Hand-over note after the visit to the university robotics group and the firm that runs its reception and sorting desks.

Both want the same machine: a modular wheeled humanoid robot with two arms, human-like hands and a moving head. It will serve research, greet visitors, record data and do light sorting. Together they would take 50 a year.

What they need:

- **Height:** 1,400 mm, give or take 20, at its lowest, to meet the eye of a seated visitor.
- **Mass:** 35 kg, so that two people can lift it into a van.
- **Base:** at most 600 mm wide and 400 mm long, to turn between desks.
- **Load:** 7 kg in each hand, also with both arms stretched out level. It moves goods between a 750 mm table and a 1,400 mm shelf.
- **Accuracy:** a hand returns to a taught point within 1 mm.
- **Travel:** 2.5 m/s on the level, and a 10° ramp with the full load.
- **Energy:** three hours on a charge at a mean 150 W, on a 48 V supply.
- **Safety:** an emergency stop to ISO 13850. When stopped or out of charge, the robot must not fall over or drop its arms.
- **Senses:** it sees its work and obstacles ahead, and it can speak.
- **Place:** indoors, 10 to 35 °C, never washed down.
- **Service:** lab staff can take an arm off with hand tools within 30 minutes.
- **Cost:** parts and assembly up to €28,000 a robot, and no more than €30,000 for all tooling.

Nothing on the customers' side has to be bolted to it. The charger may stay outside the robot. They care about a clean, closed appearance, because visitors will stand next to it.

**Design reasoning**

Heights are above the floor with the lift down.

**What 7 kg does to a stretched arm**

1. **Load cases.** Each hand carries 7 × 9.81 = 69 N. From the shoulder to the load is 245 + 212 + 46 + 60 = 563 mm. The load alone gives 39 N·m at the shoulder, 22 at the elbow (318 mm), 7.3 at the first wrist axis (106 mm) and 4.1 at the second (60 mm).
   The worst case for the trunk is both arms level while it leans 30° forward. The loads then hang 0.77 m ahead of the hip: 137 N × 0.77 m = 106 N·m. About 20 kg of upper body, 0.25 m ahead, adds 49, which makes 155 N·m.

**Standing on 400 mm of floor**

2. **Two wheels on one axle, balancing.** A four-wheeled base can support at most 200 mm ahead of its centre, and the loads hang 510 mm ahead. With 40 kg of robot and its centre of mass 0.6 m up, it tips at about 0.9 m/s² of braking, so stopping from 2.5 m/s takes over 3 m. A balancing robot leans back instead.
3. **Direct hub motors.** A gearbox would add play at every reversal, and balancing is all reversals. A 342 mm tyre at 1,000°/s runs 2.98 m/s. On the ramp, 54 kg × 9.81 × sin 10° × 0.171 m / 2 = 7.9 N·m a wheel, against 10 rated and 18 peak.
4. **Two parking struts.** They stand 98 mm before and 102 mm behind the axle, with 100 mm of stroke. A stop cuts arms, trunk and lift; spring-applied brakes hold the lift and every joint from hip to elbow. The wheels balance for the 5 s that the struts need, and then their own brakes close. A low battery starts the same steps.

**A 550 mm lift in a 414 mm space**

5. **Two telescopic stages.** The shoulders rise from 1,020 to 1,570 mm. Only 414 mm lies between the chassis floor and the column's cap. A single stage would need 550 mm of stroke plus 126 mm of guide. A folding leg with 300 mm links would carry some 363 N at up to 0.3 m, or 109 N·m.
   Three aluminium box tubes slide on nylon glides. A telescopic ball screw raises the hip 10 mm a turn. The motor gives 0.48 N·m × 2.5 (belt) × 2π × 0.8 / 0.010 m = 600 N, against 37 kg × 9.81 = 363 N.

**One joint stack in two diameters**

6. **Strain wave gears.** A planetary gear with 5 arcminutes of play would lose 0.8 mm at the hand in the shoulder alone. Ten joints share one stack, 62 or 85 mm across: reducer with crossed roller bearing, frameless motor, two 6802 bearings, brake, two encoders and a driver board. The crossed roller bearing takes the tilting load.
7. **Torque, needed against rated / peak, in N·m:**
   - Hip: 155 at the full lean, against 130 / 229, so the controller limits the lean to 130.
   - Waist: about 43 when leaning, against 47 / 110.
   - Shoulder pitch: about 47 with the arm's own weight, against 47 / 110.
   - Shoulder roll: about 47, against 48 / 70.
   - Arm twist and elbow: about 24, against 27 / 37.
   - Forearm twist: about 6 with the wrist bent, against 7.5 / 19.
   - Wrist: about 7.9 against 6 / 12, and 4.6 against 3.5 / 9.
   - Neck: at most about 2, for a 2 kg head within 0.1 m of each axis, against 3.5 / 9.
8. **Housings as structure.** The shoulder roll and elbow housings carry 16 mm tongues that bolt into forks, so no separate arm frame is needed. Forks, shoulder brackets, neck spar and gimbal links are 7075-T6; housings and plates are 6061-T6.
9. **Hands.** Each finger has a worm-gear servo at its knuckle, and crossed steel tendons bend the outer joints. The worm holds without current. At 0.4 N·m over a 101 mm finger, the tip presses with only 4 N, so heavy things must hang in hooked fingers or lie between both hands.

**Covers without moulds**

10. **The tooling limit decides the skin.** If one injection mould costs €15,000, the whole budget buys two. Most covers are therefore sintered in PA12 or printed in resin, with 1.6 mm walls. The large seamless ones use cheap tools: pedestal front and breast plate are vacuum formed in ABS, and the head is rotomoulded in PA6. Formed shells cannot have bosses, so sintered rails are bonded inside them.
11. **Metal from stock.** Frame plates are laser cut and drilled in jigs, so they stay flat and join by threads in their edges. Coaxial housings are turned; those with tongues or feet are milled.

**Bought parts**

- Reducers, frameless motors, brakes, encoders and bearings.
- Complete small actuators for forearm twist, wrist and neck, where there is no room for the stack.
- Ball screw, lift servo, struts, tyres and hand servos.
- A 560 Wh battery, computer, stereo camera, loudspeaker and lidar.

**Cables**

- The harness rolls in a loop beside the lift column, gripped at both ends, and climbs through the hollow waist.
- One 3 mm cable with power and CAN serves each arm. It passes through the hollow pitch, roll and twist joints, and crosses elbow and wrist in short free loops.

**Order of assembly**

1. Build and test the joint modules.
2. Build the lift, then the chassis round it, with boards, battery and wheels.
3. Add saddle, hip, pelvis and waist, thread the harness, and close the pedestal.
4. Add torso floor, shoulder modules, neck, computer and chest covers.
5. Fit the head.
6. Build each arm with its hand aside, and bolt it on. The back of the chest has to be open while its cable is plugged in.

**Service**

- Two M5 bolts, reached through holes in the shoulder sleeve, hold an arm. They stand 13 mm apart, and 7 kg held out sideways loads each with 69 N × 0.61 m / 0.013 m = 3.2 kN, so dowels must keep the joint from slipping. The arm's cable unplugs from the board in the chest, once back plate, rear chest covers and rear wall are off. The shoulder motor's lead shares that plug, so the arm's contacts are released from it, and the cable is drawn out through the hollow shoulder.
- The hatch is held by magnets. The battery charges in place; to change it, the pedestal front, belly pan and front strut must come off.

**Check against the brief**

- **Height:** met, 1,401 mm.
- **Mass:** missed. I estimate about 40 kg; joint modules and battery are the price of payload and running time. The changes below add to it, so the buyers should be asked whether it may drive into the van up a ramp.
- **Base:** met, 502 mm over the wheel covers and 342 mm long.
- **7 kg a hand, arms level:** missed as a lasting pose. Both wrist axes are above their ratings though below their peaks, so it is for moments only. The shoulders have no margin. Four fingertips press with only 16 N, so the hooked fingers' load must be worked out and tested, and the buyers asked whether 7 kg goods have handles. Wrists and shoulders need stronger actuators. Leaning 30°, the hip would be 25 N·m above its rating, so the controller limits the lean to the hip's 130 N·m; upright, it needs at most 137 N × 0.55 m + 49 = 124 N·m. Hip, waist, elbows and arm twists have only 3 to 6 N·m to spare for heavier wrists with brakes, so their load must be worked out again.
- **Table to shelf:** met in reach, with shoulders from 1,020 to 1,570 mm.
- **1 mm:** to be tested, and missed on paper with the lift raised. Its glides have 0.2 mm of play a side over 126 mm, or about 3 mrad a stage. Over the 0.79 m from the upper glide to the shoulder that is 2.4 mm, and the lower stage adds 3.2 mm over 1.07 m, so sprung wedges must take up the play. They add friction, so the lift must be tested with them. The sway of the balancing base comes on top and must be worked out.
- **Speed:** met, 2.98 m/s.
- **Ramp:** met on torque, 7.9 of 10 N·m.
- **Three hours:** met on paper, 560 Wh / 150 W = 3.7 h. With 450 Wh needed, the battery must be changed once aged to 80%.
- **48 V:** met; 54.6 V when full.
- **Stop:** missed, on ISO 13850 and with loads held out. Forearm twists, wrists and neck have no brakes and may sag. The front strut reaches the floor up to about 14° of backward lean, and two loads held out level may call for more. Parked, the robot resists only a light push: 300 N on a strut × 0.098 m / 1.57 m = 19 N at the raised shoulder. Longer struts must swing out to the ends of the 400 mm base, reach the floor in any lean that held-out loads and the ramp call for, and each bear the whole loaded robot. They don't help sideways, where 40 kg × 9.81 × 0.208 m of half track / 1.57 m = 52 N at the raised shoulder tips it. With a 600 mm base it would still take only 64 N, so the buyers must say whether visitors can be kept away while it is raised. Forearm twists and wrists need brakes, so that no load drops. ISO 13850 is missed: wheels and struts are fed ahead of the stop relay, so a second one must cut them once parked, and the circuit's performance level be worked out.
- **Senses:** met for obstacles ahead, by camera and lidar, and a loudspeaker speaks. The head nods only 25°, so the camera's view of a 750 mm table isn't shown and its field must be worked out. The lidar's slot shows it about 50° to each side and nothing behind, so the controller turns it round instead of driving it backwards.
- **10 to 35 °C:** to be tested; the chest has a fan and vents.
- **Arm off in 30 minutes:** to be tested, and at risk, since the back of the chest has to be opened for the cable. If it takes longer, the cable needs a plug outside the shoulder.
- **Cost:** not costed, so parts, assembly and tools must be priced before release. Flat plates, shared joint parts, printed covers and cheap forming tools serve it.
- **Closed appearance:** missed behind the elbows, where cable loops show, and with the lift raised, when column and harness show. Hoods fixed to the elbow forks, where the arm's twist can't wring them, and a stretch cloth sleeve round column and harness must cover them. The 24 mm between side plates and lowered saddle is too low for a bellows.
- **Other weak spots:** with the hip at its 130 N·m, each guide of the lift is pressed with about 1,230 N. At a friction of 0.1 that adds 245 N to the lift's 363 N, which makes 608 N and is above its rated 600 N. With loads in the hands, the controller therefore lets the robot lift only upright and with them drawn in.

**Open points**

- The model below doesn't have the stronger and braked actuators, sprung wedges, swinging struts, second stop relay, arm dowels, elbow hoods, cloth sleeve and the controller's limits yet.
- All of them, and the buyers' answers on ramp, handles and visitors, must come before its release.

design.py (build123d, millimetres) builds the pieces and their assembly, and ends with product, the parts list, where each made piece names the folder of its shop programs. Its other words: bodies: what moves as one, the first standing still; joins: how the copies of a body hold; joints: a tree, each at 0 in the pose drawn; stops: copies that meet at the end of a range; couples: gears, screws, belts and cables; rolls: how it runs on the floor; cables: drawn only; order: each copy with the way it comes from, and how far; show: about six seconds of the product at work; along: threaded on before the wire is fixed; yearly: how many are made in a year; spec: the ratings, loads, sizes and flows of such a product; drives: what moves each axis; tools: tool points with their payload; balances: it walks, flies, swims or balances. Part 1 of 5:

FILE: design.py
"""Modular wheeled humanoid, 1.4 m: two hub motors, a telescopic lift, hip, waist, two arms of seven axes with five-fingered hands, and a neck of three."""

from collections import defaultdict, namedtuple
from functools import cache
from math import acos, atan2, cos, degrees, hypot, radians, sin, sqrt, tan

from build123d import *


# ---------------------------------------------------------------- skeleton
TYRE_D, TYRE_W, WHEEL_X = 342, 76, 170  # WHEEL_X: the inner face of a wheel
AXLE_Z = TYRE_D / 2
COLUMN_Y, STAGE_STROKE = 40, 275  # two stages give the lift its 550 mm
HIP_Z, HIP_X = 590, 46
WAIST_Y, WAIST_Z = 7, 736
SHOULDER = (229, 52, 1020)
UPPER_ARM, FOREARM, GIMBAL, PALM = 245, 212, 46, 72  # GIMBAL: between the two tilt axes of a wrist or the neck
NECK_Y, NECK_Z = 51, 1180
ELBOW_MOST, WRIST_PITCH, THUMB_ASIDE = 109, 45, 55  # the shells of the arm then meet; the thumb is then clear of a fist
POSE = {"shoulder pitch": 3, "shoulder roll": 15, "elbow": 19.5, "wrist deviation": 6, "wrist pitch": 12}

# ---------------------------------------------------------------- screws and bearings
PITCH = {2: 0.4, 2.5: 0.45, 3: 0.5, 4: 0.7, 5: 0.8, 6: 1}
CLEAR = {2: 2.4, 3: 3.4, 4: 4.5, 5: 5.5, 6: 6.6}
HEAD_D = {2: 3.8, 3: 5.5, 4: 7, 5: 8.5, 6: 10}
SINK = 2.24  # the head of a countersunk screw, in thread diameters; every screw in metal is set in medium thread locker
PILOT_D, BOSS_D = 2.2, 9  # for tapping screws 2.9 in nylon and resin
BEARINGS = {6802: (15, 24, 5, 17.9), 6805: (25, 37, 7, 28.8), 6004: (20, 42, 12, 27), 6005: (25, 47, 12, 32.1)}  # bore, outside, width, inner ring
PRESS, FIRM = 0.02, 0.07  # interference on the diameter, of ground and of turned seats
BOND, FLAT = 0.04, 0.5  # play for adhesive, on the diameter; the depth of a shaft's flat
MAGNET_D, MAGNET_T = 6, 3
BEARING_FIT = 0.01  # the interference of a bearing's seat
ROTOR_SEAT = BEARINGS[6802][1] - BEARING_FIT

# ---------------------------------------------------------------- joint modules
# A module's output face lies at z = 0 and looks up. Size L drives waist and shoulder pitch, size M arm twist and elbow.
# Both have flat reducers. The hip (H) and the shoulder roll (R) have slower ones of full length, the roll a longer motor too.
Module = namedtuple("Module", "d nose flange reducer out_d out_pcd out_screw ring_pcd ring_screw ring_length stator_d gap_d stack motor torque gear ratio rated peak")
M = Module(d=62, nose=50, flange=6, reducer=20, out_d=47, out_pcd=40, out_screw=4, ring_pcd=56, ring_screw=3, ring_length=20, stator_d=48, gap_d=30, stack=10,
           motor="M", torque=0.4, gear="M", ratio=100, rated=27, peak=37)
L = Module(d=85, nose=68, flange=13, reducer=30, out_d=60, out_pcd=42, out_screw=5, ring_pcd=78, ring_screw=4, ring_length=25, stator_d=68, gap_d=42, stack=13,
           motor="L", torque=1.1, gear="L", ratio=100, rated=47, peak=110)
H = L._replace(flange=25, reducer=42, gear="H", ratio=160, rated=130, peak=229)
R = M._replace(flange=14, reducer=28, stack=14, motor="R", torque=0.56, gear="R", ratio=120, rated=48, peak=70)
BULKHEAD, WINDING, REAR_ROOM = 7.5, 3, 22.5
LID_PCD, LID_FLANGE = 55, 1.5
RELIEF_D, RELIEF_AT = 75, 15  # housing L is turned down between its two rings of threads
FEED_AT, FEED_D, LEAD_IN = 18, 6, 0.3  # the hole over the driver board's plug; the chamfer of a seat
SPIGOT_D, TUBE_D, TUBE_BORE, LID_BOSS_D, DOWEL_D = 16, 10, 8.5, 25, 3
DRIVER_D, DRIVER_HOLE, DRIVER_PCD, DRIVER_AT, BOARD_T = 47, 12, 40, 15, 1.6  # DRIVER_AT: behind the windings
TONGUE_T, TONGUE_W, TONGUE_R, TONGUE_BOLTS, POST_D = 16, 26, 57, (39, 50), 32
TONGUE_AT = M.reducer + TONGUE_T / 2  # from the output face to the middle of the limb
ROLL_AT, CRANK, CRANK_BOLTS = 37, (38, 63, 23, 43), ((57, 33), (44, 33))  # the tongue of the roll housing passes under the cowl: from and to, inward and downward
CHEEK_T, SHOULDER_FLOOR, ELBOW_FLOOR = 8, 44, 70
FOOT_T, FOOT_SCREWS = 6, ((-50, -50), (-50, 50), (-83, -50), (-83, 50))
# Small hollow-shaft actuator of wrist pitch and neck; the larger one of the forearm twist; the angled one of the wrist deviation
SERVO_D, SERVO_L, SERVO_REAR_PCD, SERVO_OUT_PCD, SERVO_BORE, SMALL_CHEEK = 40, 32, 26, 18, 7, 4
TWIST_D, TWIST_L, TWIST_REAR_PCD, TWIST_OUT_PCD = 52, 40, 36, 42
ANGLED_L, ANGLED_W, ANGLED_NECK, ANGLED_FLANGE = FOREARM - ELBOW_FLOOR - TWIST_L, 32, 28, 4
SPAR, SPAR_RIB, SPAR_FOOT = 110, 11, 6
LINK_D, WRIST_D = 46, 51

# ---------------------------------------------------------------- wheel
RIM_D, RIM_T, RIM_W, RIM_R, COVER_T = 280, 2, 70, 4, 1.8
HUB_D, HUB_PCD, HUB_BORE, HUB_END = 148, 137, 120, 52
AXLE_PCD, AXLE_D, AXLE_BORE, AXLE_FLANGE, AXLE_FLANGE_T, STATOR_SEAT = 52, 32, 21, 66, 7, 24
POST_FOOT, POST_MAGNET = RIM_T + 9, 8  # the cover's posts stand on the heads of the hub screws
WHEEL_BRAKE_D, WHEEL_BRAKE, BRAKE_PIN = 60, (-36, -18), -27  # on the axle, inside the motor drum
DRUM_D, DRUM_SEAT, DRUM_SCREWS = 218, 71, ((-62, 165), (-45, 238), (62, 165), (45, 238))

# ---------------------------------------------------------------- chassis and lift
CHASSIS_X, CHASSIS_T, CHASSIS_FRONT, CHASSIS_BACK, PLATE_T = 62, 5, -88, 123, 6
FLOOR_Z, SHELF_Z, DECK_Z = 88, 246, 462
CROSS_SCREWS = {FLOOR_Z: (-76, 16, 108), SHELF_Z: (-76, -16), DECK_Z: (-12, 92)}
FRONT_SEATS, REAR_SEATS = {310: -76, 345: -64, 485: -33}, (230, 300, 345, 485)  # heights of the shell screws, and the y of the front ones
SEAT_X = CHASSIS_X + CHASSIS_T / 2
TUBES = {"outer": (100, 80, 94, 494), "middle": (90, 70, 103, 502), "inner": (80, 60, 104, 508)}  # width, depth, from, to
FEET = {"middle": TUBES["middle"][2] - PLATE_T, "inner": 132}  # the inner tube reaches down past its foot, for a longer guide
TUBE_WALL, GLIDE_PLAY, GLIDE_H = 2, 0.2, 16  # the glides are scraped to this play, and greased
CAP_T = 8
CAP_TOP = TUBES["inner"][3] + CAP_T
NUT_SCREWS = {"middle": ((-16, 0), (16, 0)), "inner": ((0, -21), (0, 21))}
LIFT_MOTOR_Y, BELT_TAKE_UP, PULLEYS = 103, 1, (47.7, 19.1)  # GT3, 50 and 20 teeth
PULLEY_Z, PULLEY_W, PULLEY_L, SET_SCREW_AT = 65, 10, 18, (0, 7.5, 14.5)
STRUTS, STRUT_D, STRUT_L = {"front": (0, -98, 90), "rear": (-42, 102, 0)}, 12, 150  # x, y and the turn of its flange
STRUT_TIP, STRUT_STROKE = 70, 100
BATTERY, BATTERY_Y, BATTERY_SCREWS = (122, 76, 150), -42, ((-48, 20), (48, 20))
CHARGER, ON_BUTTON, STOP_BUTTON, PANEL_T = (20, 142, 280), (-20, 142, 280), (0, 126, 1040), 4
LIDAR, BALANCER = (0, -74), (0, -26)
WHEEL_DRIVER, POWER_BOARD = (10, 290), (30, 395)  # (y, z) on the side plates
POWER_SIZE, HUB_SIZE, BOARD_INSET, SPACER = (100, 70), (90, 60), 5, 6
BELLY_X, BELLY_SCREWS = 96, ((-48, -52), (48, -52), (-52, 60), (52, 60))
HARNESS, HARNESS_TOP, HARNESS_SCREWS = (-84, 60), (112, 504), ((106, 476), (118, 476))  # (x, y) where it enters the saddle; (y, z) where it leaves the chassis
HARNESS_LEADS, GROMMET_D, GROMMET_L = {"hip": (-4.6, 3), "harness": (0, 5), "signals": (4.6, 3)}, 16, 3  # offset and diameter
SADDLE_SCREWS, HIP_DRUM_R, HIP_WEB = ((-53, -30), (53, -30), (-53, 30), (53, 30)), 63, 88

# ---------------------------------------------------------------- pelvis, torso and neck frames
PELVIS_Z, PELVIS_T = 660, 8
CHEEK_WAY, CHEEK_WAY_D = (51, -3), 18
CHEEK_SCREWS, PELVIS_TABS, ARCH_TABS, PELVIS_DECK_POSTS = (26, 60), ((58, -12), (58, 74)), ((70, 14), (70, 48)), ((22, 62), (-22, 62))
WAIST_POST_D, WAIST_POST_PCD, WAIST_DRUM_D = 64, 57.5, 120
TORSO_X, TORSO_FRONT, TORSO_BACK, TORSO_TOP, TORSO_LIP = 70, -10, 100, 1066, 3
TORSO_FLOOR_SCREWS, TORSO_DECK_SCREWS, TORSO_EDGE_SCREWS = (5, 45, 85), (-1, 8), (850, 935, 1010)
SKIRT_POSTS, DRUM_POSTS = ((66, -44), (-66, -44), (45, 92), (-45, 92)), ((-53, 7), (53, 7), (0, 60))
BREAST_POSTS = ((45, 860), (47, 1008))
PANEL_POSTS, FLANK_POSTS, SOCKET_POSTS = ((45, 875), (47, 1027)), ((112, 885), (116, 1071)), ((6, 966), (70, 950))
FLANK_STAY = (149, -24.5, 1051)
COMPUTER_Z, COMPUTER_SCREWS, HUB_Z, FAN_Z = 950, (46, 40), 912, 990
COLLAR_POSTS, NECK_D, NECK_SEAM, SLEEVE_SCREWS = ((-52, 51), (52, 51)), 93, 1135, (72, 81)
HEAD_PLATE_T, EAR, EAR_D, EAR_FACE, CAMERA_AT = 5, (59, 1280), 92, 114, (-58, 1290)
EAR_SCREWS, SPEAKER_AT, CUP_MAGNETS = ((44, 1264), (44, 1296), (89, 1280)), (-12, 1270), ((-31, 34), (31, 34))

# ---------------------------------------------------------------- hand
FINGER_PITCH, FINGER_W, KNUCKLE_D = 20, 17, 15
Digit = namedtuple("Digit", "root middle tip thick curl most")  # segment lengths, thickness, the bend of the second joint as it stands, and that of the first when shut
FINGER, LONG, LITTLE, THUMB = Digit(42, 32, 27, 18, 22, 70), Digit(46, 35, 27, 18, 22, 70), Digit(36, 28, 27, 18, 22, 70), Digit(37, 0, 36, 21, 9, 50)
FINGERS = {"index": ("Finger", FINGER, 15), "middle": ("Long", LONG, 15), "ring": ("Finger", FINGER, 16), "little": ("Little", LITTLE, 16)}  # and how far each is bent
TIP_CURL, THUMB_BEND = 12, 8
FORK_GAP, TENDON_Y, PULLEY_R, TIP_PULLEY_R = 12, 5, 5, 3.5  # crossed tendons bend the second joint as far as the first
FINGER_SERVO_W, FINGER_SERVO_L, LEVER_W, LEVER_L = 14, 40, 6, 20  # its nose is the knuckle
THUMB_AT, THUMB_LEAN, THUMB_PIVOT, SWING_D = (-48, -24, -34), 30, (-17, -30, -32), 10
BACK_SCREWS, BACK_SEAT = ((20, -40), (0, -59.5)), 9

# ---------------------------------------------------------------- skin
WALL, HEAD_WALL, SEAM, GLUE = 1.6, 2.5, 0.5, 0.1
SHUT = (True, True)  # a shell that is closed below and above
# A row of the pedestal is (z, half width, front y, back y, x and y of the crease, y at which the bevel runs into the side, fullness behind).
PEDESTAL = ((120, 122, -130, 149, 74, -124, -104, 3.8), (190, 128, -136, 152, 74, -129, -100, 3.6), (240, 135, -125, 150, 76, -117, -80, 3.4), (290, 143, -106, 146, 79, -97, -50, 3.2),
            (340, 148, -86, 141, 81, -77, -24, 3.2), (375, 144, -73, 135, 82, -64, -18, 3), (410, 134, -65, 132, 84, -56, -16, 3.1), (460, 133, -56, 131, 89, -48, -14, 3.2),
            (525, 142, -51, 134, 101, -43, -10, 3.8), (570, 145, -46, 138, 115, -32, -4, 3.9), (605, 141, -32, 130, 124, -9, 8, 3.6), (640, 126, -4, 108, 118, 16, 23, 3.2))
PEDESTAL_SEAM, SIDE_DRAFT = 30, 4
WHEEL_ARCH = ((87, 145, 18), (103, 235, 300), (119, 320, 150), (144, 376, 20), (170, 386))
HIP_NOTCH = ((170, 624), (126, 622, 30), (98, 578, 100), (75.5, 524))
APRON_Z = 325  # a seam across the back
HATCH, LIDAR_SLOT, WINDOW_AT = ((75, 540), (75, 400, 400), (72, 274, 30)), (84, 8, 280), -103
SADDLE, SADDLE_TOP = ((72, -41, 30), (100, -18, 40), (126, 22, 30), (126, 56, 30), (100, 104, 40), (70, 120, 30)), 553  # seen from above
HIP_RINGS = ((60, HIP_DRUM_R), (98, 55), (111, 46))  # where each begins, and its radius
# Any other row is (z, half width, front y, back y, y of the widest line, fullness in front, fullness behind); fullness 2 is an ellipse.
PELVIS = ((550, 122, -27, 106, 38, 2.6, 2.6), (600, 131, -39, 112, 36, 2.6, 2.8), (650, 138, -52, 115, 32, 2.5, 2.8), (680, 138, -59, 113, 30, 2.4, 2.8),
          (700, 123, -60, 109, 28, 2.4, 2.9), (716, 106, -53, 102, 26, 2.3, 2.8), (726, 90, -41, 93, 24, 2.3, 2.6))
PELVIS_EDGE, PELVIS_SEAM = ((45, 557, 6), (60, 640, 70), (112, 680, 60), (160, 684)), 27
PELVIS_TOP, PELVIS_MOUTH = ((160, 721), (70, 721, 20), (44, 696, 8)), (712, 98, -47, 97, 25, 2.3, 2.7)
HIP_TRIM = ((40, 562), (49, 562), (76, 628, 50), (116, 658, 50), (160, 660), (160, 689), (108, 685, 60), (55, 644, 70))
CHEST = ((784, 108, -80, 104, 34, 3.6, 3.3), (820, 125, -86, 113, 35, 3.7, 3.3), (850, 138, -91, 121, 36, 3.8, 3.4),
         (900, 155, -98, 130, 38, 3.6, 3.5), (950, 166, -99, 134, 40, 3.3, 3.4), (1000, 171, -91, 134, 43, 3, 3.3), (1045, 172, -70, 131, 46, 2.6, 3.1),
         (1075, 171, -42, 127, 50, 2.3, 2.9), (1094, 160, -12, 122, 55, 2.2, 2.6), (1109, 118, 16, 116, 62, 2.2, 2.4), (1124, 56, 46, 106, 74, 2.2, 2.2))
CHEST_BEVEL = ((790, 100, -36, 88, 34, 3.4, 3.3), (1120, 510, -340, 480, 34, 3.4, 3.3))  # takes the lower edge off the chest
PLATE_LEAN = 30  # the breast plate is formed and trimmed from so far above the front, and its edge is drawn as seen from there
BREAST_EDGE = ((0, 906), (61, 906, 52), (61, 1001), (143, 983), (140, 905, 200), (120, 790, 300), (99, 693, 26))
BACK_PANEL, SKIRT_HALF = ((97, 845, 22), (104, 930, 300), (109.5, 1030, 300), (109.5, 1094)), 74
CHEST_SEAM = ((33, 770), (39, 950), (45, 1045), (56, 1130))
SOCKET, NECKLINE, WAISTLINE = (41, 1006, 75, 79), (NECK_Y, 61, 61), (13, 95, 70)  # centres and half axes
COLLAR_FLOOR, COLLAR_FRONT = 1062, -56
HEAD = ((1130, 14, -56, -18, -34, 2, 2), (1136, 40, -87, 4, -30, 2.3, 2.2), (1155, 62, -102, 42, -22, 2.6, 2.3), (1190, 83, -110, 108, 6, 2.8, 2.6),
        (1235, 100, -112, 152, 32, 2.9, 3), (1285, 106, -108, 163, 44, 2.9, 3.2), (1330, 102, -93, 160, 46, 2.8, 3.2), (1365, 86, -63, 144, 48, 2.5, 2.9),
        (1388, 58, -20, 118, 52, 2.2, 2.5), (1398, 28, 20, 88, 55, 2, 2), (1401, 9, 45, 65, 55, 2, 2))
VISOR, VISOR_BACK = ((51, 1143, 58), (86, 1215, 133), (96, 1292, 162), (80, 1356, 51), (34, 1365, 134)), -20
CHIN_BACK = -84
THROAT_R, JAW = 72, ((36, -62, 24), (80, 5, 80), (80, NECK_Y + 74, 73.5))  # the opening under the head, seen from below
ARM = ((-203, 30, -31, 31, 0, 2.2, 2.2), (-150, 37, -38, 38, 0, 2.2, 2.2), (-95, 42, -43, 43, 0, 2.2, 2.2), (-55, 45, -50, 49, 0, 2.3, 2.2), (-25, 51, -54.5, 54, 0, 2.1, 2),
       *((z, r, -r, r, 0, 2, 2) for z, r in ((0, 56.5), (15, 54.5), (30, 48), (42, 38), (50, 26), (55, 13), (56.3, 5))))
COWL_R, COWL_RIM, COWL_FLAT, SHOULDER_DISC_D, SLEEVE_D, CUP_NECK = 56.5, -21, 46, 66, 100, 76
DISC_DROP, DISC_TURN = 7, -14  # the grey disc looks a little down and forward
COWL_SEAM = ((-60, -59), (-21, -59), (28, -42), (60, -42))
LOWER_ARM = ((-205, 32, -32, 32, 0, 2.1, 2.1), (-150, 35, -36, 36, 0, 2.2, 2.2), (-90, 39, -40, 40, 0, 2.3, 2.3), (-55, 41, -41, 41, 0, 2.4, 2.4), (-35, 41, -38, 38, 0, 2.6, 2.6),
             (-20, 40.5, -32, 32, 0, 2.8, 2.8), (-8, 40, -27, 27, 0, 2.8, 2.8))
ELBOW_SCOOP, ELBOW_EAR = ((-60, -49), (-24, -49, 16), (-6, -36, 10), (60, -36)), ((8, -55), (8, -49), (26, -44, 14), (26, -9), (60, -9), (60, -55))
SHELL_SCREWS = {ARM: ((35.5, -80), (29, -160)), LOWER_ARM: ((32, -92), (29.5, -150))}  # (y, z)
SHELL_HOOKS, HOOK_L, BARB = {ARM: (-36, -94), LOWER_ARM: (-32, -106)}, 14, 1.5  # (y, z); the hook bends by 1.7% as it goes on
HAND = ((-66, 42, -13, 17, 1, 4.5, 4.5), (-48, 42.5, -17, 21, 1, 4, 4.2), (-20, 41, -22, 23.5, 1, 3.3, 3.5), (4, 36.5, -23.5, 23.5, 0, 2.8, 3), (24, 31, -23, 23, 0, 2.6, 2.8))
WRIST_NOTCH = ((50, -80), (50, 21), (29, 21, 4), (24, 3, 5))  # the white back rises on both sides of the wrist
HAND_EDGE = ((30, 30), (14, 30), (14, 21), (-5, 21, 8), (-8, -20, 200), (-5, -63, 10), (30, -68))  # and reaches so far round them
THENAR = ((-40, 12, -58, -16, -38, 2.4, 2.6), (-26, 13, -56, -13, -36, 2.4, 2.6), (-11, 12.5, -47, -13, -30, 2.4, 2.6), (0, 11.5, -40, -14, -27, 2.4, 2.4), (7, 8, -32, -16, -23, 2.2, 2.2), (9, 3, -25, -19, -22, 2, 2))


# ---------------------------------------------------------------- modelling aids
UP, DOWN, LEFT, RIGHT, BACK, FRONT = (0, 0, 1), (0, 0, -1), (1, 0, 0), (-1, 0, 0), (0, 1, 0), (0, -1, 0)  # the robot's own left and right


def peg(d, start, end):
    """A cylinder between two points."""
    run = Vector(end) - Vector(start)
    return Solid.make_cylinder(d / 2, run.length, Plane(start, z_dir=run))


def block(xs, ys, zs):
    """A box between two values on each axis."""
    return Solid.make_box(*(abs(b - a) for a, b in (xs, ys, zs)), Plane((min(xs), min(ys), min(zs))))


def ball(r, at=(0, 0, 0)):
    return Solid.make_sphere(r, Plane(at, x_dir=(0, 1, 0), z_dir=(0, 0, 1)))


def cut(*solids):
    add(list(solids), mode=Mode.SUBTRACT)


def keep(solid):
    add(solid, mode=Mode.INTERSECT)


def figure(*corners):
    """A flat outline. A corner (u, v, r) is rounded; a negative r chamfers it."""
    with BuildSketch() as sketch:
        area = sum(a[0] * b[1] - a[1] * b[0] for a, b in zip(corners, corners[1:] + corners[:1]))
        Polygon(*[c[:2] for c in corners[::1 if area > 0 else -1]], align=None)
        for u, v, r in (c for c in corners if len(c) > 2 and c[2]):
            corner = sketch.vertices().sort_by_distance((u, v, 0))[0]
            fillet(corner, r) if r > 0 else chamfer(corner, -r)
    return sketch.sketch


def both(*half):
    """The corners of a symmetric outline, from those on its +u side."""
    return (*half, *((-c[0], *c[1:]) for c in half[::-1] if c[0]))


def prism(outline, plane, start, end):
    """An outline drawn on a plane, between two distances along its normal."""
    return Solid.extrude((plane.offset(start) * outline).face(), plane.z_dir * (end - start))


def through(outline, front=-300, back=300):
    """An outline (x, z) drawn through the robot from front to back."""
    return prism(outline, Plane.XZ, -back, -front)


def across(outline, start=-300, end=300):
    """An outline (y, z) drawn through the robot from side to side."""
    return prism(outline, Plane.YZ, start, end)


def upright(outline, low, high):
    return prism(outline, Plane.XY, low, high)


def grown(outline, amount):
    return Face(outline.face().outer_wire().offset_2d(amount, Kind.INTERSECTION))


def turn(*corners, mode=Mode.ADD):
    """Revolves a half section (diameter, z[, corner]) about z."""
    revolve(Plane.XZ * figure(*((c[0] / 2, *c[1:]) for c in corners)), Axis.Z, mode=mode)


def ring(outer, inner, z0, z1, edge=0):
    turn((inner, z0), (outer, z0, -edge), (outer, z1, -edge), (inner, z1))


def circle_of(d, count, z=0, start=0):
    return [(d / 2 * cos(radians(a)), d / 2 * sin(radians(a)), z) for a in (start + 360 * k / count for k in range(count))]


def drill(points, way, d, depth):
    cut(*(peg(d, p, Vector(p) + Vector(way) * depth) for p in points))


def tap(points, way, size, depth, blind=True):
    """Metric threads; a blind one is drilled three pitches deeper."""
    drill(points, way, size, depth)
    if blind:
        core, deep = round(size - PITCH[size], 1), depth + 3 * PITCH[size]
        drill(points, way, core, deep)
        cut(*(Solid.make_cone(core / 2, 0, 0.3 * core, Plane(Vector(p) + Vector(way) * deep, z_dir=way)) for p in points))


def sink(points, way, depth, size=3):
    """Countersunk holes."""
    drill(points, way, CLEAR[size], depth)
    cut(*(Solid.make_cone(SINK * size / 2, CLEAR[size] / 2, (SINK * size - CLEAR[size]) / 2, Plane(p, z_dir=way)) for p in points))


def magnet_seats(points, way, d=MAGNET_D):
    drill(points, way, d + BOND, MAGNET_T)


def plate(outline, thickness, *windows):
    extrude(outline, thickness, dir=UP)
    if windows:
        cut(*(upright(w, 0, thickness) for w in windows))


def rounded(us, vs, r):
    """A rectangle between two values on each axis, with round corners."""
    return figure((us[0], vs[0], r), (us[1], vs[0], r), (us[1], vs[1], r), (us[0], vs[1], r))


def oval(u, v, half_u, half_v=None):
    edge = Wire.make_ellipse(half_u, half_v) if half_v else Wire.make_circle(half_u)
    return Pos(u, v) * Face(edge)


def slot(width, travel):
    """A slot along v."""
    with BuildSketch() as outline:
        SlotCenterToCenter(travel, width, rotation=90)
    return outline.sketch


def eye(radius, neck, length, blend):
    """A round head on a neck that runs along x."""
    with BuildSketch() as outline:
        Circle(radius)
        Rectangle(length, 2 * neck, align=(Align.MIN, Align.CENTER))
        fillet(outline.vertices().filter_by(lambda v: 0 < v.X < radius and abs(v.Y) > 1), blend)
    return outline.sketch


def corners(u, v, z=0):
    return [(a * u, b * v, z) for a in (-1, 1) for b in (-1, 1)]


def paired(points):
    return [(s * p[0], *p[1:]) for p in points for s in (1, -1)]


def mirrored(piece):
    with BuildPart() as twin:
        mirror(piece, Plane.YZ)
    return twin.part


# ---------------------------------------------------------------- sculpted bodies
def smooth(rows, count):
    """Rows at even steps along curves that pass through the given ones and never overshoot."""
    steps = [hypot(b[0] - a[0], max(abs(v - u) for u, v in zip(a[1:4], b[1:4]))) for a, b in zip(rows, rows[1:])]
    rates = [[(v - u) / h for u, v in zip(a, b)] for a, b, h in zip(rows, rows[1:], steps)]
    slopes = [rates[0], *([2 * p * q / (p + q) if p * q > 0 else 0 for p, q in zip(a, b)] for a, b in zip(rates, rates[1:])), rates[-1]]
    out = []
    for i in range(count):
        s, k = i * sum(steps) / (count - 1), 0
        while k < len(steps) - 1 and s > steps[k]:
            s, k = s - steps[k], k + 1
        t, h = s / steps[k], steps[k]
        out.append([(1 + 2 * t) * (1 - t) ** 2 * a + t * (1 - t) ** 2 * h * p + t * t * (3 - 2 * t) * b + t * t * (t - 1) * h * q
                    for a, b, p, q in zip(rows[k], rows[k + 1], slopes[k], slopes[k + 1])])
    return out


def section(z, half, front, back, mid, full_front, full_back):
    points = []
    for k in range(28):
        u, v = -sin(radians(k * 360 / 28)), cos(radians(k * 360 / 28))
        n, depth = (full_back, back - mid) if v > 0 else (full_front, mid - front)
        r = (abs(u) ** n + abs(v) ** n) ** (-1 / n)
        points.append(Vector(half * r * u, mid + depth * r * v, z))
    return Wire(Edge.make_spline(points, periodic=True, parameters=list(range(29))))


def bevelled_edge(row, t):
    """A point of the pedestal's half section: t runs over the front to the crease (1), over bevel and side to the seam (2), and round the back (3)."""
    z, half, front, back, crease_x, crease_y, corner_y, full = row
    if t <= 1:
        return Vector(crease_x * t, front + (crease_y - front) * t * t, z)
    if t <= 2:
        corner_x, weights = half - (PEDESTAL_SEAM - corner_y) * tan(radians(SIDE_DRAFT)), ((2 - t) ** 2, 3 * (2 - t) * (t - 1), (t - 1) ** 2)
        return sum((Vector(*p, z) * w for p, w in zip(((crease_x, crease_y), (corner_x, corner_y), (half, PEDESTAL_SEAM)), weights)), Vector()) / sum(weights)
    u, v = cos(radians(90 * (t - 2))), sin(radians(90 * (t - 2)))
    r = (abs(u) ** full + v ** full) ** (-1 / full)
    return Vector(half * r * u, PEDESTAL_SEAM + (back - PEDESTAL_SEAM) * r * v, z)


def bevelled_section(below, row, above, wall):
    """The section, moved in by a wall; the rows below and above give the slope of the skin."""
    def inside(t):
        at = bevelled_edge(row, t)
        a, b = (((bevelled_edge(row, t + step) - at) * step).normalized().cross(Vector(UP)) for step in (-0.001, 0.001))
        rise = bevelled_edge(above, t) - bevelled_edge(below, t)
        return at - (a + b) * (wall * hypot(1, rise.dot(a + b) / 2 / rise.Z) / (1 + a.dot(b)))

    def run(steps):
        return Edge.make_spline([inside(t) if side > 0 else Vector(-inside(t).X, inside(t).Y, row[0]) for side, t in steps], parameters=list(range(len(steps))))

    flank, back = [1 + k / 8 for k in range(9)], [2 + k / 7 for k in range(8)]
    return Wire([run([(-1, 1), (1, 0), (1, 1)]), run([(1, t) for t in flank]), run([(1, t) for t in back] + [(-1, t) for t in back[-2::-1]]), run([(-1, t) for t in flank[::-1]])])


@cache
def body(rows, wall=0, shut=(False, False)):
    """The smooth solid through the rows, or the room inside its wall, which runs out at an end that isn't shut."""
    if rows == PEDESTAL:
        fine = smooth(rows, 181)
        return Solid.make_loft([bevelled_section(fine[max(k - 1, 0)], fine[k], fine[min(k + 1, 180)], wall) for k in range(0, 181, 10)])
    fine = smooth(rows, 600)
    low, high = (z + way * (wall if end else -(wall > 0)) for z, way, end in ((rows[0][0], 1, shut[0]), (rows[-1][0], -1, shut[1])))
    laid = []
    for row in smooth(rows, min(2 * len(rows), 22)):
        z = low + (row[0] - rows[0][0]) * (high - low) / (rows[-1][0] - rows[0][0])
        near = [(r, sqrt(wall ** 2 - (r[0] - z) ** 2)) for r in fine if abs(r[0] - z) < wall] or [(row, 0)]
        laid.append((z, min(r[1] - w for r, w in near), max(r[2] + w for r, w in near), min(r[3] - w for r, w in near), *row[4:]))
    return Solid.make_loft([section(*row) for row in laid])


def panel(rows, region, bosses=(), shut=(False, False)):
    """The part of a sculpted shell that lies in a region, with its bosses grown from the inside."""
    add(body(rows))
    keep(region)
    room = body(rows, WALL, shut)
    cut(room.cut(*bosses) if bosses else room)


def lining(rows, region, bosses=(), wall=WALL, shut=(False, False)):
    """A strip that is bonded to the inside of a formed shell, with its bosses."""
    add(body(rows, wall + GLUE, shut))
    keep(region.fuse(*bosses) if bosses else region)
    room = body(rows, wall + GLUE + 2, shut)
    cut(room.cut(*bosses) if bosses else room)


def parted(seam, way):
    """All that lies in front of (-1) or behind (1) a seam drawn in (y, z)."""
    return across(figure(*((y + way * SEAM / 2, z) for y, z in seam), (way * 300, seam[-1][1]), (way * 300, seam[0][1])))


def screw_wells(points, way, floor=3):
    """Holes for M3 screws that are driven from outside, down tubes that end at the points."""
    drill(points, way, CLEAR[3], floor)
    drill([Vector(p) + Vector(way) * floor for p in points], way, 6.4, 130)


# ---------------------------------------------------------------- standard parts
def make_screw(size, length):
    """ISO 4762."""
    with BuildPart() as screw:
        turn((0, -length), (size, -length, -0.12 * size), (size, 0), (HEAD_D[size], 0), (HEAD_D[size], size, -0.1 * size), (0, size))
        cut(upright(Face(Wire.make_polygon(circle_of(0.9 * size, 6))), 0.45 * size, size))
    return screw.part


def make_sunk_screw(size, length):
    """ISO 10642."""
    with BuildPart() as screw:
        turn((0, -length), (size, -length, -0.1 * size), (size, (1 - SINK) * size / 2), (SINK * size, 0), (0, 0))
        cut(upright(Face(Wire.make_polygon(circle_of(0.75 * size, 6))), -0.4 * size, 0))
    return screw.part


def make_set_screw(size, length):
    """ISO 4026."""
    with BuildPart() as screw:
        turn((0, -length), (size, -length, -0.12 * size), (size, 0), (0, 0))
        cut(upright(Face(Wire.make_polygon(circle_of(0.58 * size, 6))), -0.5 * size, 0))
    return screw.part


def make_bush(hole, length, *ways):
    """Lines a cable hole; its flange bears on z = 0. A way is (offset, diameter)."""
    with BuildPart() as bush:
        turn((0, -length), (hole + FIRM, -length, -0.3), (hole + FIRM, 0), (hole + 3, 0), (hole + 3, 1.5, 0.5), (0, 1.5))
        for x, d in ways:
            drill([(x, 0, 1.5)], DOWN, d + 0.1, length + 1.5)
    return bush.part


def make_tapping_screw(length):
    with BuildPart() as screw:
        turn((0, -length), (0.6, -length), (2.9, 2.3 - length), (2.9, 0), (5.5, 0), (5.5, 1.4), (3.6, 2.4), (0, 2.4))
    return screw.part


def make_pin(d, length):
    with BuildPart() as pin:
        turn((0, 0), (d, 0, -0.1 * d), (d, length, -0.1 * d), (0, length))
    return pin.part


def make_ring(outer, inner, height):
    with BuildPart() as part:
        ring(outer, inner, 0, height)
    return part.part


def flat_of(d, low, high, play=0):
    return block((-d / 2, d / 2), (d / 2 - FLAT + play, d / 2 + 0.2), (low, high))


def make_flat_shaft(d, length, flat):
    with BuildPart() as shaft:
        turn((0, 0), (d, 0, -0.3), (d, length), (0, length))
        cut(flat_of(d, 0, flat))
    return shaft.part


def make_lock_nut(thread):
    with BuildPart() as nut:
        plate(Face(Wire.make_polygon(circle_of(thread + 6, 6))), 3, oval(0, 0, thread / 2))
    return nut.part


def make_inner_ring(number):
    bore, _, width, shoulder = BEARINGS[number]
    return make_ring(shoulder, bore, width)


def make_outer_ring(number):
    bore, outside, width, shoulder = BEARINGS[number]
    land, seal = outside - (shoulder - bore), shoulder + 0.1
    with BuildPart() as outer:
        turn((land, 0), (outside, 0), (outside, width), (land, width), (land, width - 0.3), (seal, width - 0.3), (seal, 0.3), (land, 0.3))
    return outer.part


# ---------------------------------------------------------------- joint modules
def winding_end(m):
    return -(m.reducer + BULKHEAD + 0.5 + m.stack + 2 * WINDING)


def module_length(m):
    return REAR_ROOM - winding_end(m)


def dowel_at(m, z=0):
    return [(0, m.out_pcd / 2, z)]


def make_reducer_ring(m):
    """Circular spline, with the outer ring of the crossed roller bearing and the lip seal."""
    with BuildPart() as part:
        turn((m.out_d + 0.2, -1), (m.nose, -1, -0.5), (m.nose, -m.flange), (m.d, -m.flange, -0.5), (m.d, -m.reducer, -0.3), (m.stator_d + 2, -m.reducer),
             (m.stator_d + 2, -m.reducer - 1.2, -0.3), (m.out_d + 0.2, -m.reducer - 1.2))
        drill(circle_of(m.ring_pcd, 6, -m.flange), DOWN, m.ring_screw + 0.3, m.reducer)
    return part.part


def make_reducer_output(m):
    """Output flange and flexspline."""
    with BuildPart() as part:
        turn((TUBE_D - PRESS, 2), (SPIGOT_D, 2, -0.4), (SPIGOT_D, 0), (m.out_d, 0, -0.4), (m.out_d, -m.reducer), (m.out_d - 1.6, -m.reducer), (m.out_d - 1.6, -m.reducer / 2 - 1), (TUBE_D - PRESS, -m.reducer / 2 - 1))
        drill(circle_of(m.out_pcd, 6), DOWN, m.out_screw, 2 * m.out_screw + 1)
        drill(dowel_at(m), DOWN, DOWEL_D, 4)
    return part.part


def make_wave_generator(m):
    with BuildPart() as part:
        ring(m.out_d - 1.8, BEARINGS[6802][0] - PRESS, -m.reducer, 6 - m.reducer, 0.5)
    return part.part


def housing_bore(m):
    """From the front: the reducer's pilot, the bearing seat, and the seats of stator, end shield and lid."""
    face, end, rear, seat = -m.reducer, winding_end(m), -module_length(m), ROTOR_SEAT
    back, stack = face - BULKHEAD, face - BULKHEAD - 0.5 - WINDING
    pilot, lid, c = m.stator_d + 2.05, m.stator_d + 3, LEAD_IN
    return [(pilot + 2 * c, face), (pilot, face - c), (pilot, face - 1.5), (seat - 2.5, face - 1.5), (seat - 2.5, back + 5), (seat, back + 5), (seat, back + c), (seat + 2 * c, back),
            (m.stator_d - 3, back), (m.stator_d - 3, stack), (m.stator_d + BOND, stack), (m.stator_d + BOND, end - 1), (m.stator_d + 1.5, end - 1), (m.stator_d + 1.5, rear + 2),
            (lid, rear + 2), (lid, rear + c), (lid + 2 * c, rear)]


def make_housing(m):
    """For joints that twist: it is bolted down by its rear face."""
    rear = -module_length(m)
    with BuildPart() as housing:
        turn(*housing_bore(m), (m.d, rear, -0.5), (m.d, -m.reducer, -0.3))
        if m is L:
            turn((RELIEF_D, rear + RELIEF_AT), (m.d, rear + RELIEF_AT), (m.d, -m.reducer - RELIEF_AT), (RELIEF_D, -m.reducer - RELIEF_AT), mode=Mode.SUBTRACT)
        tap(circle_of(m.ring_pcd, 6, -m.reducer), DOWN, m.ring_screw, 2 * m.ring_screw + 2)
        tap(circle_of(m.ring_pcd, 6, rear), UP, m.ring_screw, 2 * m.ring_screw + 2)
    return housing.part


def bore_out(m):
    """The inside of a milled housing."""
    turn((0, -m.reducer), *housing_bore(m), (0, -module_length(m)), mode=Mode.SUBTRACT)
    tap(circle_of(m.ring_pcd, 6, -m.reducer), DOWN, m.ring_screw, 2 * m.ring_screw + 2)


def lid_screws(z):
    return circle_of(LID_PCD, 3, z, 60)


def hinge_housing(m, tongue_at, outline, bolts):
    """For shoulder roll and elbow: its tongue is bolted into the fork of the link before."""
    add(upright(outline, -TONGUE_T / 2 - tongue_at, TONGUE_T / 2 - tongue_at))
    add(peg(m.d, (0, 0, -m.reducer), (0, 0, -module_length(m))))
    bore_out(m)
    drill([(*p, TONGUE_T / 2 - tongue_at) for p in bolts], DOWN, 5.1, TONGUE_T)
    drill([(m.d / 2, 0, winding_end(m) - 18)], RIGHT, 5 if m is M else 6.5, 8)  # the leads
    tap(lid_screws(-module_length(m)), UP, 2, 6)


def make_hinge_housing():
    with BuildSketch() as outline:
        add(eye(M.d / 2, TONGUE_W / 2, TONGUE_R, 6.5))
        chamfer(outline.vertices().group_by(Axis.X)[-1], 1)
    with BuildPart() as housing:
        hinge_housing(M, TONGUE_AT, outline.sketch, [(r, 0) for r in TONGUE_BOLTS])
    return housing.part


def make_roll_housing(side):
    """Its tongue is cranked, so that it leaves the shoulder ball through the dark cup wherever the arm stands."""
    def tangent(u, v, way):
        return tuple(Vector(R.d / 2, 0).rotate(Axis.Z, degrees(atan2(v, u) + way * acos(R.d / 2 / hypot(u, v)))))[:2]

    near, far, top, low = CRANK
    shank = ((0, 0), tangent(near + 10, top, -1), (near + 10, top, 6.5), (far, top, -1), (far, low, -1), (near, low), (near, low - 11, 6.5), tangent(near, low - 11, 1))
    with BuildSketch() as outline:
        Circle(R.d / 2)
        add(figure(*((c[0], side * c[1], *c[2:]) for c in shank)))
    with BuildPart() as housing:
        hinge_housing(R, ROLL_AT, outline.sketch, [(u, side * v) for u, v in CRANK_BOLTS])
    return housing.part


def make_hip_housing():
    """Its foot stands on the cap of the lift."""
    sole = HIP_Z - CAP_TOP
    with BuildPart() as housing:
        with BuildSketch(Plane.XY.offset(-H.reducer)) as outline:
            Circle(H.d / 2)
            Polygon((sole, -57), (sole, 57), (sole - FOOT_T, 57), (sole - FOOT_T, 30), (0, 30), (0, -30), (sole - FOOT_T, -30), (sole - FOOT_T, -57), align=None)
            fillet(outline.vertices().filter_by(lambda v: abs(abs(v.Y) - 30) < 0.1), 9.5)
            with Locations((sole - FOOT_T - 12, 0)):
                SlotOverall(46, 22, rotation=90, mode=Mode.SUBTRACT)
        extrude(amount=H.reducer - module_length(H))
        bore_out(H)
        drill([(sole, y, z) for z, y in FOOT_SCREWS], RIGHT, CLEAR[5], FOOT_T)
        drill([(0, H.d / 2, winding_end(H) - 18)], FRONT, 4.2, 9)  # the driver's lead
    return housing.part


def make_stator(m):
    low, high = winding_end(m), -m.reducer - BULKHEAD - 0.5
    with BuildPart() as stator:
        turn((m.gap_d, low), (m.stator_d - 4, low, 1.5), (m.stator_d - 4, low + WINDING), (m.stator_d, low + WINDING), (m.stator_d, high - WINDING),
             (m.stator_d - 4, high - WINDING), (m.stator_d - 4, high, 1.5), (m.gap_d, high))
    return stator.part


def make_rotor(m):
    with BuildPart() as rotor:
        ring(m.gap_d - 0.8, 17, winding_end(m) + WINDING, winding_end(m) + WINDING + m.stack, 0.3)
    return rotor.part


def make_rotor_shaft(m, stock=0):
    """stock: what the lathe leaves on the journals for grinding."""
    journal, end, collar = BEARINGS[6802][0] + stock, winding_end(m), -m.reducer - BULKHEAD
    with BuildPart() as shaft:
        turn((TUBE_D + 1, 6 - m.reducer), (journal, 6 - m.reducer, -0.5), (journal, collar), (17.8, collar), (17.8, end + WINDING + m.stack), (17 - BOND, end + WINDING + m.stack),
             (17 - BOND, end + 1, -0.3), (journal, end + 1), (journal, end - 13.5, -0.5), (TUBE_D + 1, end - 13.5))
    return shaft.part


def make_end_shield(m):
    """Carries the rear bearing, the brake and the driver board; z = 0 is the end of the windings."""
    seat = ROTOR_SEAT
    with BuildPart() as shield:
        turn((seat, 1, -0.3), (28, 1), (28, -1), (m.stator_d + 1.5 - BOND, -1, -0.3), (m.stator_d + 1.5 - BOND, -5), (seat - 2.5, -5), (seat - 2.5, -4), (seat, -4))
        tap(circle_of(DRIVER_PCD, 3, -5, 60), UP, 2, 4, blind=False)
        drill([(-19.5, -6, -5)], UP, 4.5, 4)  # the motor's leads
    return shield.part


def make_brake():
    with BuildPart() as brake:
        turn((18, -5), (46, -5), (46, -11.5), (18, -11.5), (18, -8.1), (34, -8.1), (34, -6), (18, -6))
        add([peg(5, p, (*p[:2], -DRIVER_AT)) for p in circle_of(DRIVER_PCD, 3, -11.5, 60)])
        drill(circle_of(DRIVER_PCD, 3, -5, 60), DOWN, CLEAR[2], DRIVER_AT)
        drill([(-19.5, -6, -5)], DOWN, 4.5, 7)
    return brake.part


def make_brake_disc():
    with BuildPart() as disc:
        turn((15 + BOND, -5.5), (17.5, -5.5), (17.5, -6.1), (33, -6.1), (33, -8), (17.5, -8), (17.5, -11.8), (15 + BOND, -11.8))
    return disc.part


def make_cable_tube(m):
    """Turns with the output: it guards the cable and carries the output encoder's ring to the board."""
    end = winding_end(m) - 19.6
    with BuildPart() as tube:
        ring(TUBE_D, TUBE_BORE, end, 2)
    return tube.part


def make_driver_board():
    with BuildPart() as board:
        ring(DRIVER_D, DRIVER_HOLE, 0, BOARD_T)
        drill(circle_of(DRIVER_PCD, 3, 0, 60), UP, 2.2, BOARD_T)
    return board.part


def make_lid(m, journal=0):
    """Its boss is the pilot of the bracket behind it; at the hip it is the journal of the support bearing."""
    boss = [(29, 0), (29, -0.5), (LID_BOSS_D + BEARING_FIT, -0.5), (LID_BOSS_D + BEARING_FIT, -0.5 - journal, -0.5), (12, -0.5 - journal, -0.5)] if journal else \
        [(LID_BOSS_D - 0.1, 0), (LID_BOSS_D - 0.1, -2, -0.4), (12, -2, -0.5)]
    with BuildPart() as lid:
        turn((12, 2, -0.5), (m.stator_d + 3 + FIRM, 2, -0.3), (m.stator_d + 3 + FIRM, 0), *boss)
        if not journal:
            drill([(FEED_AT, 0, 0)], UP, FEED_D, 2)
    return lid.part


def make_roll_lid():
    """Drawn on the housing's rear face, looking outward; the cable turns in its rounded bore."""
    with BuildPart() as lid:
        turn((12, -2, 1), (R.stator_d + 2.5, -2, -0.4), (R.stator_d + 2.5, 0), (R.d - 1, 0), (R.d - 1, LID_FLANGE, -0.8), (12, LID_FLANGE, 1.4))
        cut(block((14, R.stator_d / 2 + 2), (-2.5, 2.5), (-2, LID_FLANGE)))  # the cable comes out here
        sink(lid_screws(LID_FLANGE), DOWN, LID_FLANGE, 2)
    return lid.part


def output_holes(m, thickness, head_room=0):
    """What a piece needs to sit on a module's output: the pilot, six screws and the dowel."""
    drill([(0, 0, 0)], UP, SPIGOT_D + 0.05, thickness)
    drill(circle_of(m.out_pcd, 6), UP, CLEAR[m.out_screw], thickness)
    drill(dowel_at(m), UP, DOWEL_D + 0.1, thickness)
    if head_room:
        drill(circle_of(m.out_pcd, 6, thickness), DOWN, HEAD_D[m.out_screw] + 0.5, head_room)


# ---------------------------------------------------------------- small actuator
def make_servo_case():
    with BuildPart() as case:
        turn((SERVO_BORE, -SERVO_L), (SERVO_D, -SERVO_L, -1), (SERVO_D, -1, -1), (28.2, -1), (28.2, -9.1), (SERVO_BORE, -9.1))
        drill(circle_of(SERVO_REAR_PCD, 4, -SERVO_L, 45), UP, 3, 6)
    return case.part


def make_servo_output():
    with BuildPart() as flange:
        ring(28, SERVO_BORE, -9, 0, 0.3)
        drill(circle_of(SERVO_OUT_PCD, 4, 0, 45), DOWN, 3, 6)
    return flange.part


def make_twist_case():
    with BuildPart() as case:
        turn((SERVO_BORE, -TWIST_L), (TWIST_D, -TWIST_L, -1), (TWIST_D, -1, -0.5), (TWIST_D - 3.8, -1), (TWIST_D - 3.8, -8.1), (SERVO_BORE, -8.1))
        drill(circle_of(TWIST_REAR_PCD, 4, -TWIST_L, 45), UP, 3, 6)
    return case.part


def make_twist_output():
    with BuildPart() as flange:
        ring(TWIST_D - 4, SERVO_BORE, -8, 0, 0.3)
        drill(circle_of(TWIST_OUT_PCD, 4), DOWN, 3, 7)
    return flange.part


def make_angled_case():
    """Drawn about its output axis, x. Motor and gear lie along the forearm, and its flange is screwed to the twist actuator."""
    half, seat = ANGLED_W / 2, ANGLED_L - ANGLED_FLANGE
    with BuildPart() as case:
        add([peg(30, (-half, 0, 0), (half - 1, 0, 0)), peg(17, (0, 0, 0), (0, 0, ANGLED_NECK)), upright(rounded((-half, half), (-half, half), 1), ANGLED_NECK, seat), peg(TWIST_D - 2, (0, 0, seat), (0, 0, ANGLED_L))])
        drill([(half, 0, 0)], RIGHT, 24.2, 8.1)
        drill(circle_of(TWIST_OUT_PCD, 4, seat), UP, CLEAR[3], ANGLED_FLANGE)
        cut(peg(SERVO_BORE, (0, 0, ANGLED_L), (0, 0, seat - 12)), peg(SERVO_BORE, (0, 0, seat - 9), (-half, 0, seat - 9)))  # the cable's way
    return case.part


def angled_screws(x):
    return [(x, y, z) for y, z, _ in circle_of(SERVO_OUT_PCD, 4, 0, 45)]


def make_angled_output():
    with BuildPart() as flange:
        add(peg(24, (ANGLED_W / 2 - 8, 0, 0), (ANGLED_W / 2, 0, 0)))
        drill(angled_screws(ANGLED_W / 2), RIGHT, 3, 6)
    return flange.part


def servo_holes(face, pcd, depth):
    """Four countersunk screws and the cable's way; face lies on the side of the screw heads and looks outward."""
    sink([face.from_local_coords(p) for p in circle_of(pcd, 4, 0, 45)], -face.z_dir, depth)
    drill([face.origin], -face.z_dir, SERVO_BORE, depth)


# ---------------------------------------------------------------- wheel: z runs outward from its inner face
def make_tyre():
    middle = TYRE_W / 2
    with BuildPart() as tyre:
        turn((RIM_D, 2), (RIM_D + 10, 2), (RIM_D + 10, 4), (RIM_D + 16, 4), (RIM_D + 16, 0), (TYRE_D - 7, 2, 15), (TYRE_D, middle - 0.4), (TYRE_D - 1, middle), (TYRE_D, middle + 0.4),
             (TYRE_D - 7, TYRE_W - 2, 15), (RIM_D + 18, TYRE_W), (RIM_D + 18, TYRE_W - 4), (RIM_D + 13, TYRE_W - 4), (RIM_D + 13, TYRE_W - 0.5, 1), (RIM_D, TYRE_W - 2.5))
    return tyre.part


def make_rim():
    with BuildPart() as rim:
        turn((HUB_BORE + 0.2, 0), (RIM_D, 0, RIM_R + RIM_T), (RIM_D, RIM_W), (RIM_D - 2 * RIM_T, RIM_W), (RIM_D - 2 * RIM_T, RIM_T, RIM_R), (HUB_BORE + 0.2, RIM_T))
        drill(circle_of(HUB_PCD, 6), UP, CLEAR[5], RIM_T)
    return rim.part


def cover_profile(inset):
    mouth = RIM_D - 2 * RIM_T - 0.5 - 2 * inset
    return [(mouth, RIM_W - 8), (mouth - 1, TYRE_W + 1 - inset, 4.5 - inset), (150, TYRE_W + 5 - inset, 600), (0, TYRE_W + 5 - inset)]


def make_wheel_cover():
    with BuildPart() as cover:
        turn(*cover_profile(0), *cover_profile(COVER_T)[::-1])
    return cover.part

def make_cover_post():
    """Bonded into the cover; its magnet holds on the head of a hub screw. A suction cup pulls the cover off."""
    foot = (HUB_PCD / 2, 0, POST_FOOT)
    with BuildPart() as post:
        turn((0, 0), (RIM_D - 20, 0), *cover_profile(COVER_T + 0.1))
        keep(peg(POST_MAGNET + 3, foot, (*foot[:2], 100)))
        magnet_seats([foot], UP, POST_MAGNET)
    return post.part


def make_hub_flange():
    seat = BEARINGS[6005][1] - BEARING_FIT
    with BuildPart() as flange:
        turn((seat, -15.5, -0.4), (seat + 8, -15.5, -0.5), (seat + 8, -6), (HUB_D, -6, -0.5), (HUB_D, 0), (HUB_BORE - 0.05, 0), (HUB_BORE - 0.05, 4, -0.5), (HUB_BORE - 6, 4), (HUB_BORE - 6, -2.5),
             (seat - 5, -2.5), (seat - 5, -3.5), (seat, -3.5))
        tap(circle_of(HUB_PCD, 6, -6), UP, 5, 6, blind=False)
    return flange.part


def make_hub_drum():
    seat = BEARINGS[6004][1] - BEARING_FIT
    with BuildPart() as drum:
        turn((HUB_BORE + BOND, RIM_T, -0.5), (HUB_D, RIM_T), (HUB_D, RIM_T + 4, -0.5), (HUB_BORE + 5, RIM_T + 4), (HUB_BORE + 5, 41, -2), (seat + 8, 41), (seat + 8, HUB_END, -0.5), (seat - 5, HUB_END),
             (seat - 5, 50), (seat, 50), (seat, 38, -0.4), (HUB_BORE - 4, 38), (HUB_BORE - 4, 32), (HUB_BORE + BOND, 32))
        drill(circle_of(HUB_PCD, 6, RIM_T), UP, CLEAR[5], 4)
    return drum.part


def make_axle():
    root = CHASSIS_X + CHASSIS_T - WHEEL_X
    with BuildPart() as axle:
        turn((AXLE_BORE, root - 3), (29.9, root - 3, -0.5), (29.9, root), (AXLE_FLANGE, root), (AXLE_FLANGE, root + AXLE_FLANGE_T, -0.5), (AXLE_D, root + AXLE_FLANGE_T, 3), (AXLE_D, -15.5), (25, -15.5), (25, 8),
             (STATOR_SEAT, 8), (STATOR_SEAT, 38, -0.5), (20, 38), (20, 49.8, -0.5), (0, 49.8), (0, 8), (10, 8), (10, root + 70), (AXLE_BORE, root + 70))
        drill(circle_of(AXLE_PCD, 6, root), UP, CLEAR[5], AXLE_FLANGE_T)
        drill([(0, 13, 3)], FRONT, 8, 13)  # the motor's cable comes out here, and goes in beside the flange
        drill([(0, AXLE_D / 2, root + 20)], FRONT, 8, AXLE_D / 2)
        drill([(0, -STATOR_SEAT / 2, 30)], BACK, 4, STATOR_SEAT)  # torque pin of the stator
        drill([(0, -AXLE_D / 2, BRAKE_PIN)], BACK, 4, AXLE_D / 2)  # and of the brake
        tap([(0, 0, 49.8)], DOWN, 6, 12)
    return axle.part


def make_hub_stator():
    with BuildPart() as stator:
        turn((STATOR_SEAT - FIRM, 8), (36, 8), (36, 18), (70, 18), (70, 7), (104, 7, 2), (104, 11), (110, 11), (110, 31), (104, 31), (104, 35, 2), (70, 35), (70, 24), (36, 24), (36, 33), (STATOR_SEAT - FIRM, 33))
        cut(block((-2, 2), (-14.2, 0), (8, 33)))
    return stator.part


def make_wheel_brake():
    """Coil and armature; its springs push the teeth into the ring on the hub when the current fails."""
    with BuildPart() as brake:
        ring(WHEEL_BRAKE_D, AXLE_D + BOND, *WHEEL_BRAKE, 1)
        cut(block((-2, 2), (-AXLE_D / 2 - 2.2, 0), (WHEEL_BRAKE[0], BRAKE_PIN + 2)))
    return brake.part


def make_brake_ring():
    boss = BEARINGS[6005][1] - BEARING_FIT + 8 + BOND
    with BuildPart() as teeth:
        turn((48, WHEEL_BRAKE[1] + 0.3), (WHEEL_BRAKE_D, WHEEL_BRAKE[1] + 0.3, -0.5), (WHEEL_BRAKE_D, -7), (boss, -7, -0.3), (boss, -15.5), (48, -15.5))
    return teeth.part


# ---------------------------------------------------------------- chassis; a flat piece lies on z = 0
def board_holes(size, centre=(0, 0), z=0):
    return [(centre[0] + u, centre[1] + v, z) for u, v, _ in corners(size[0] / 2 - BOARD_INSET, size[1] / 2 - BOARD_INSET)]
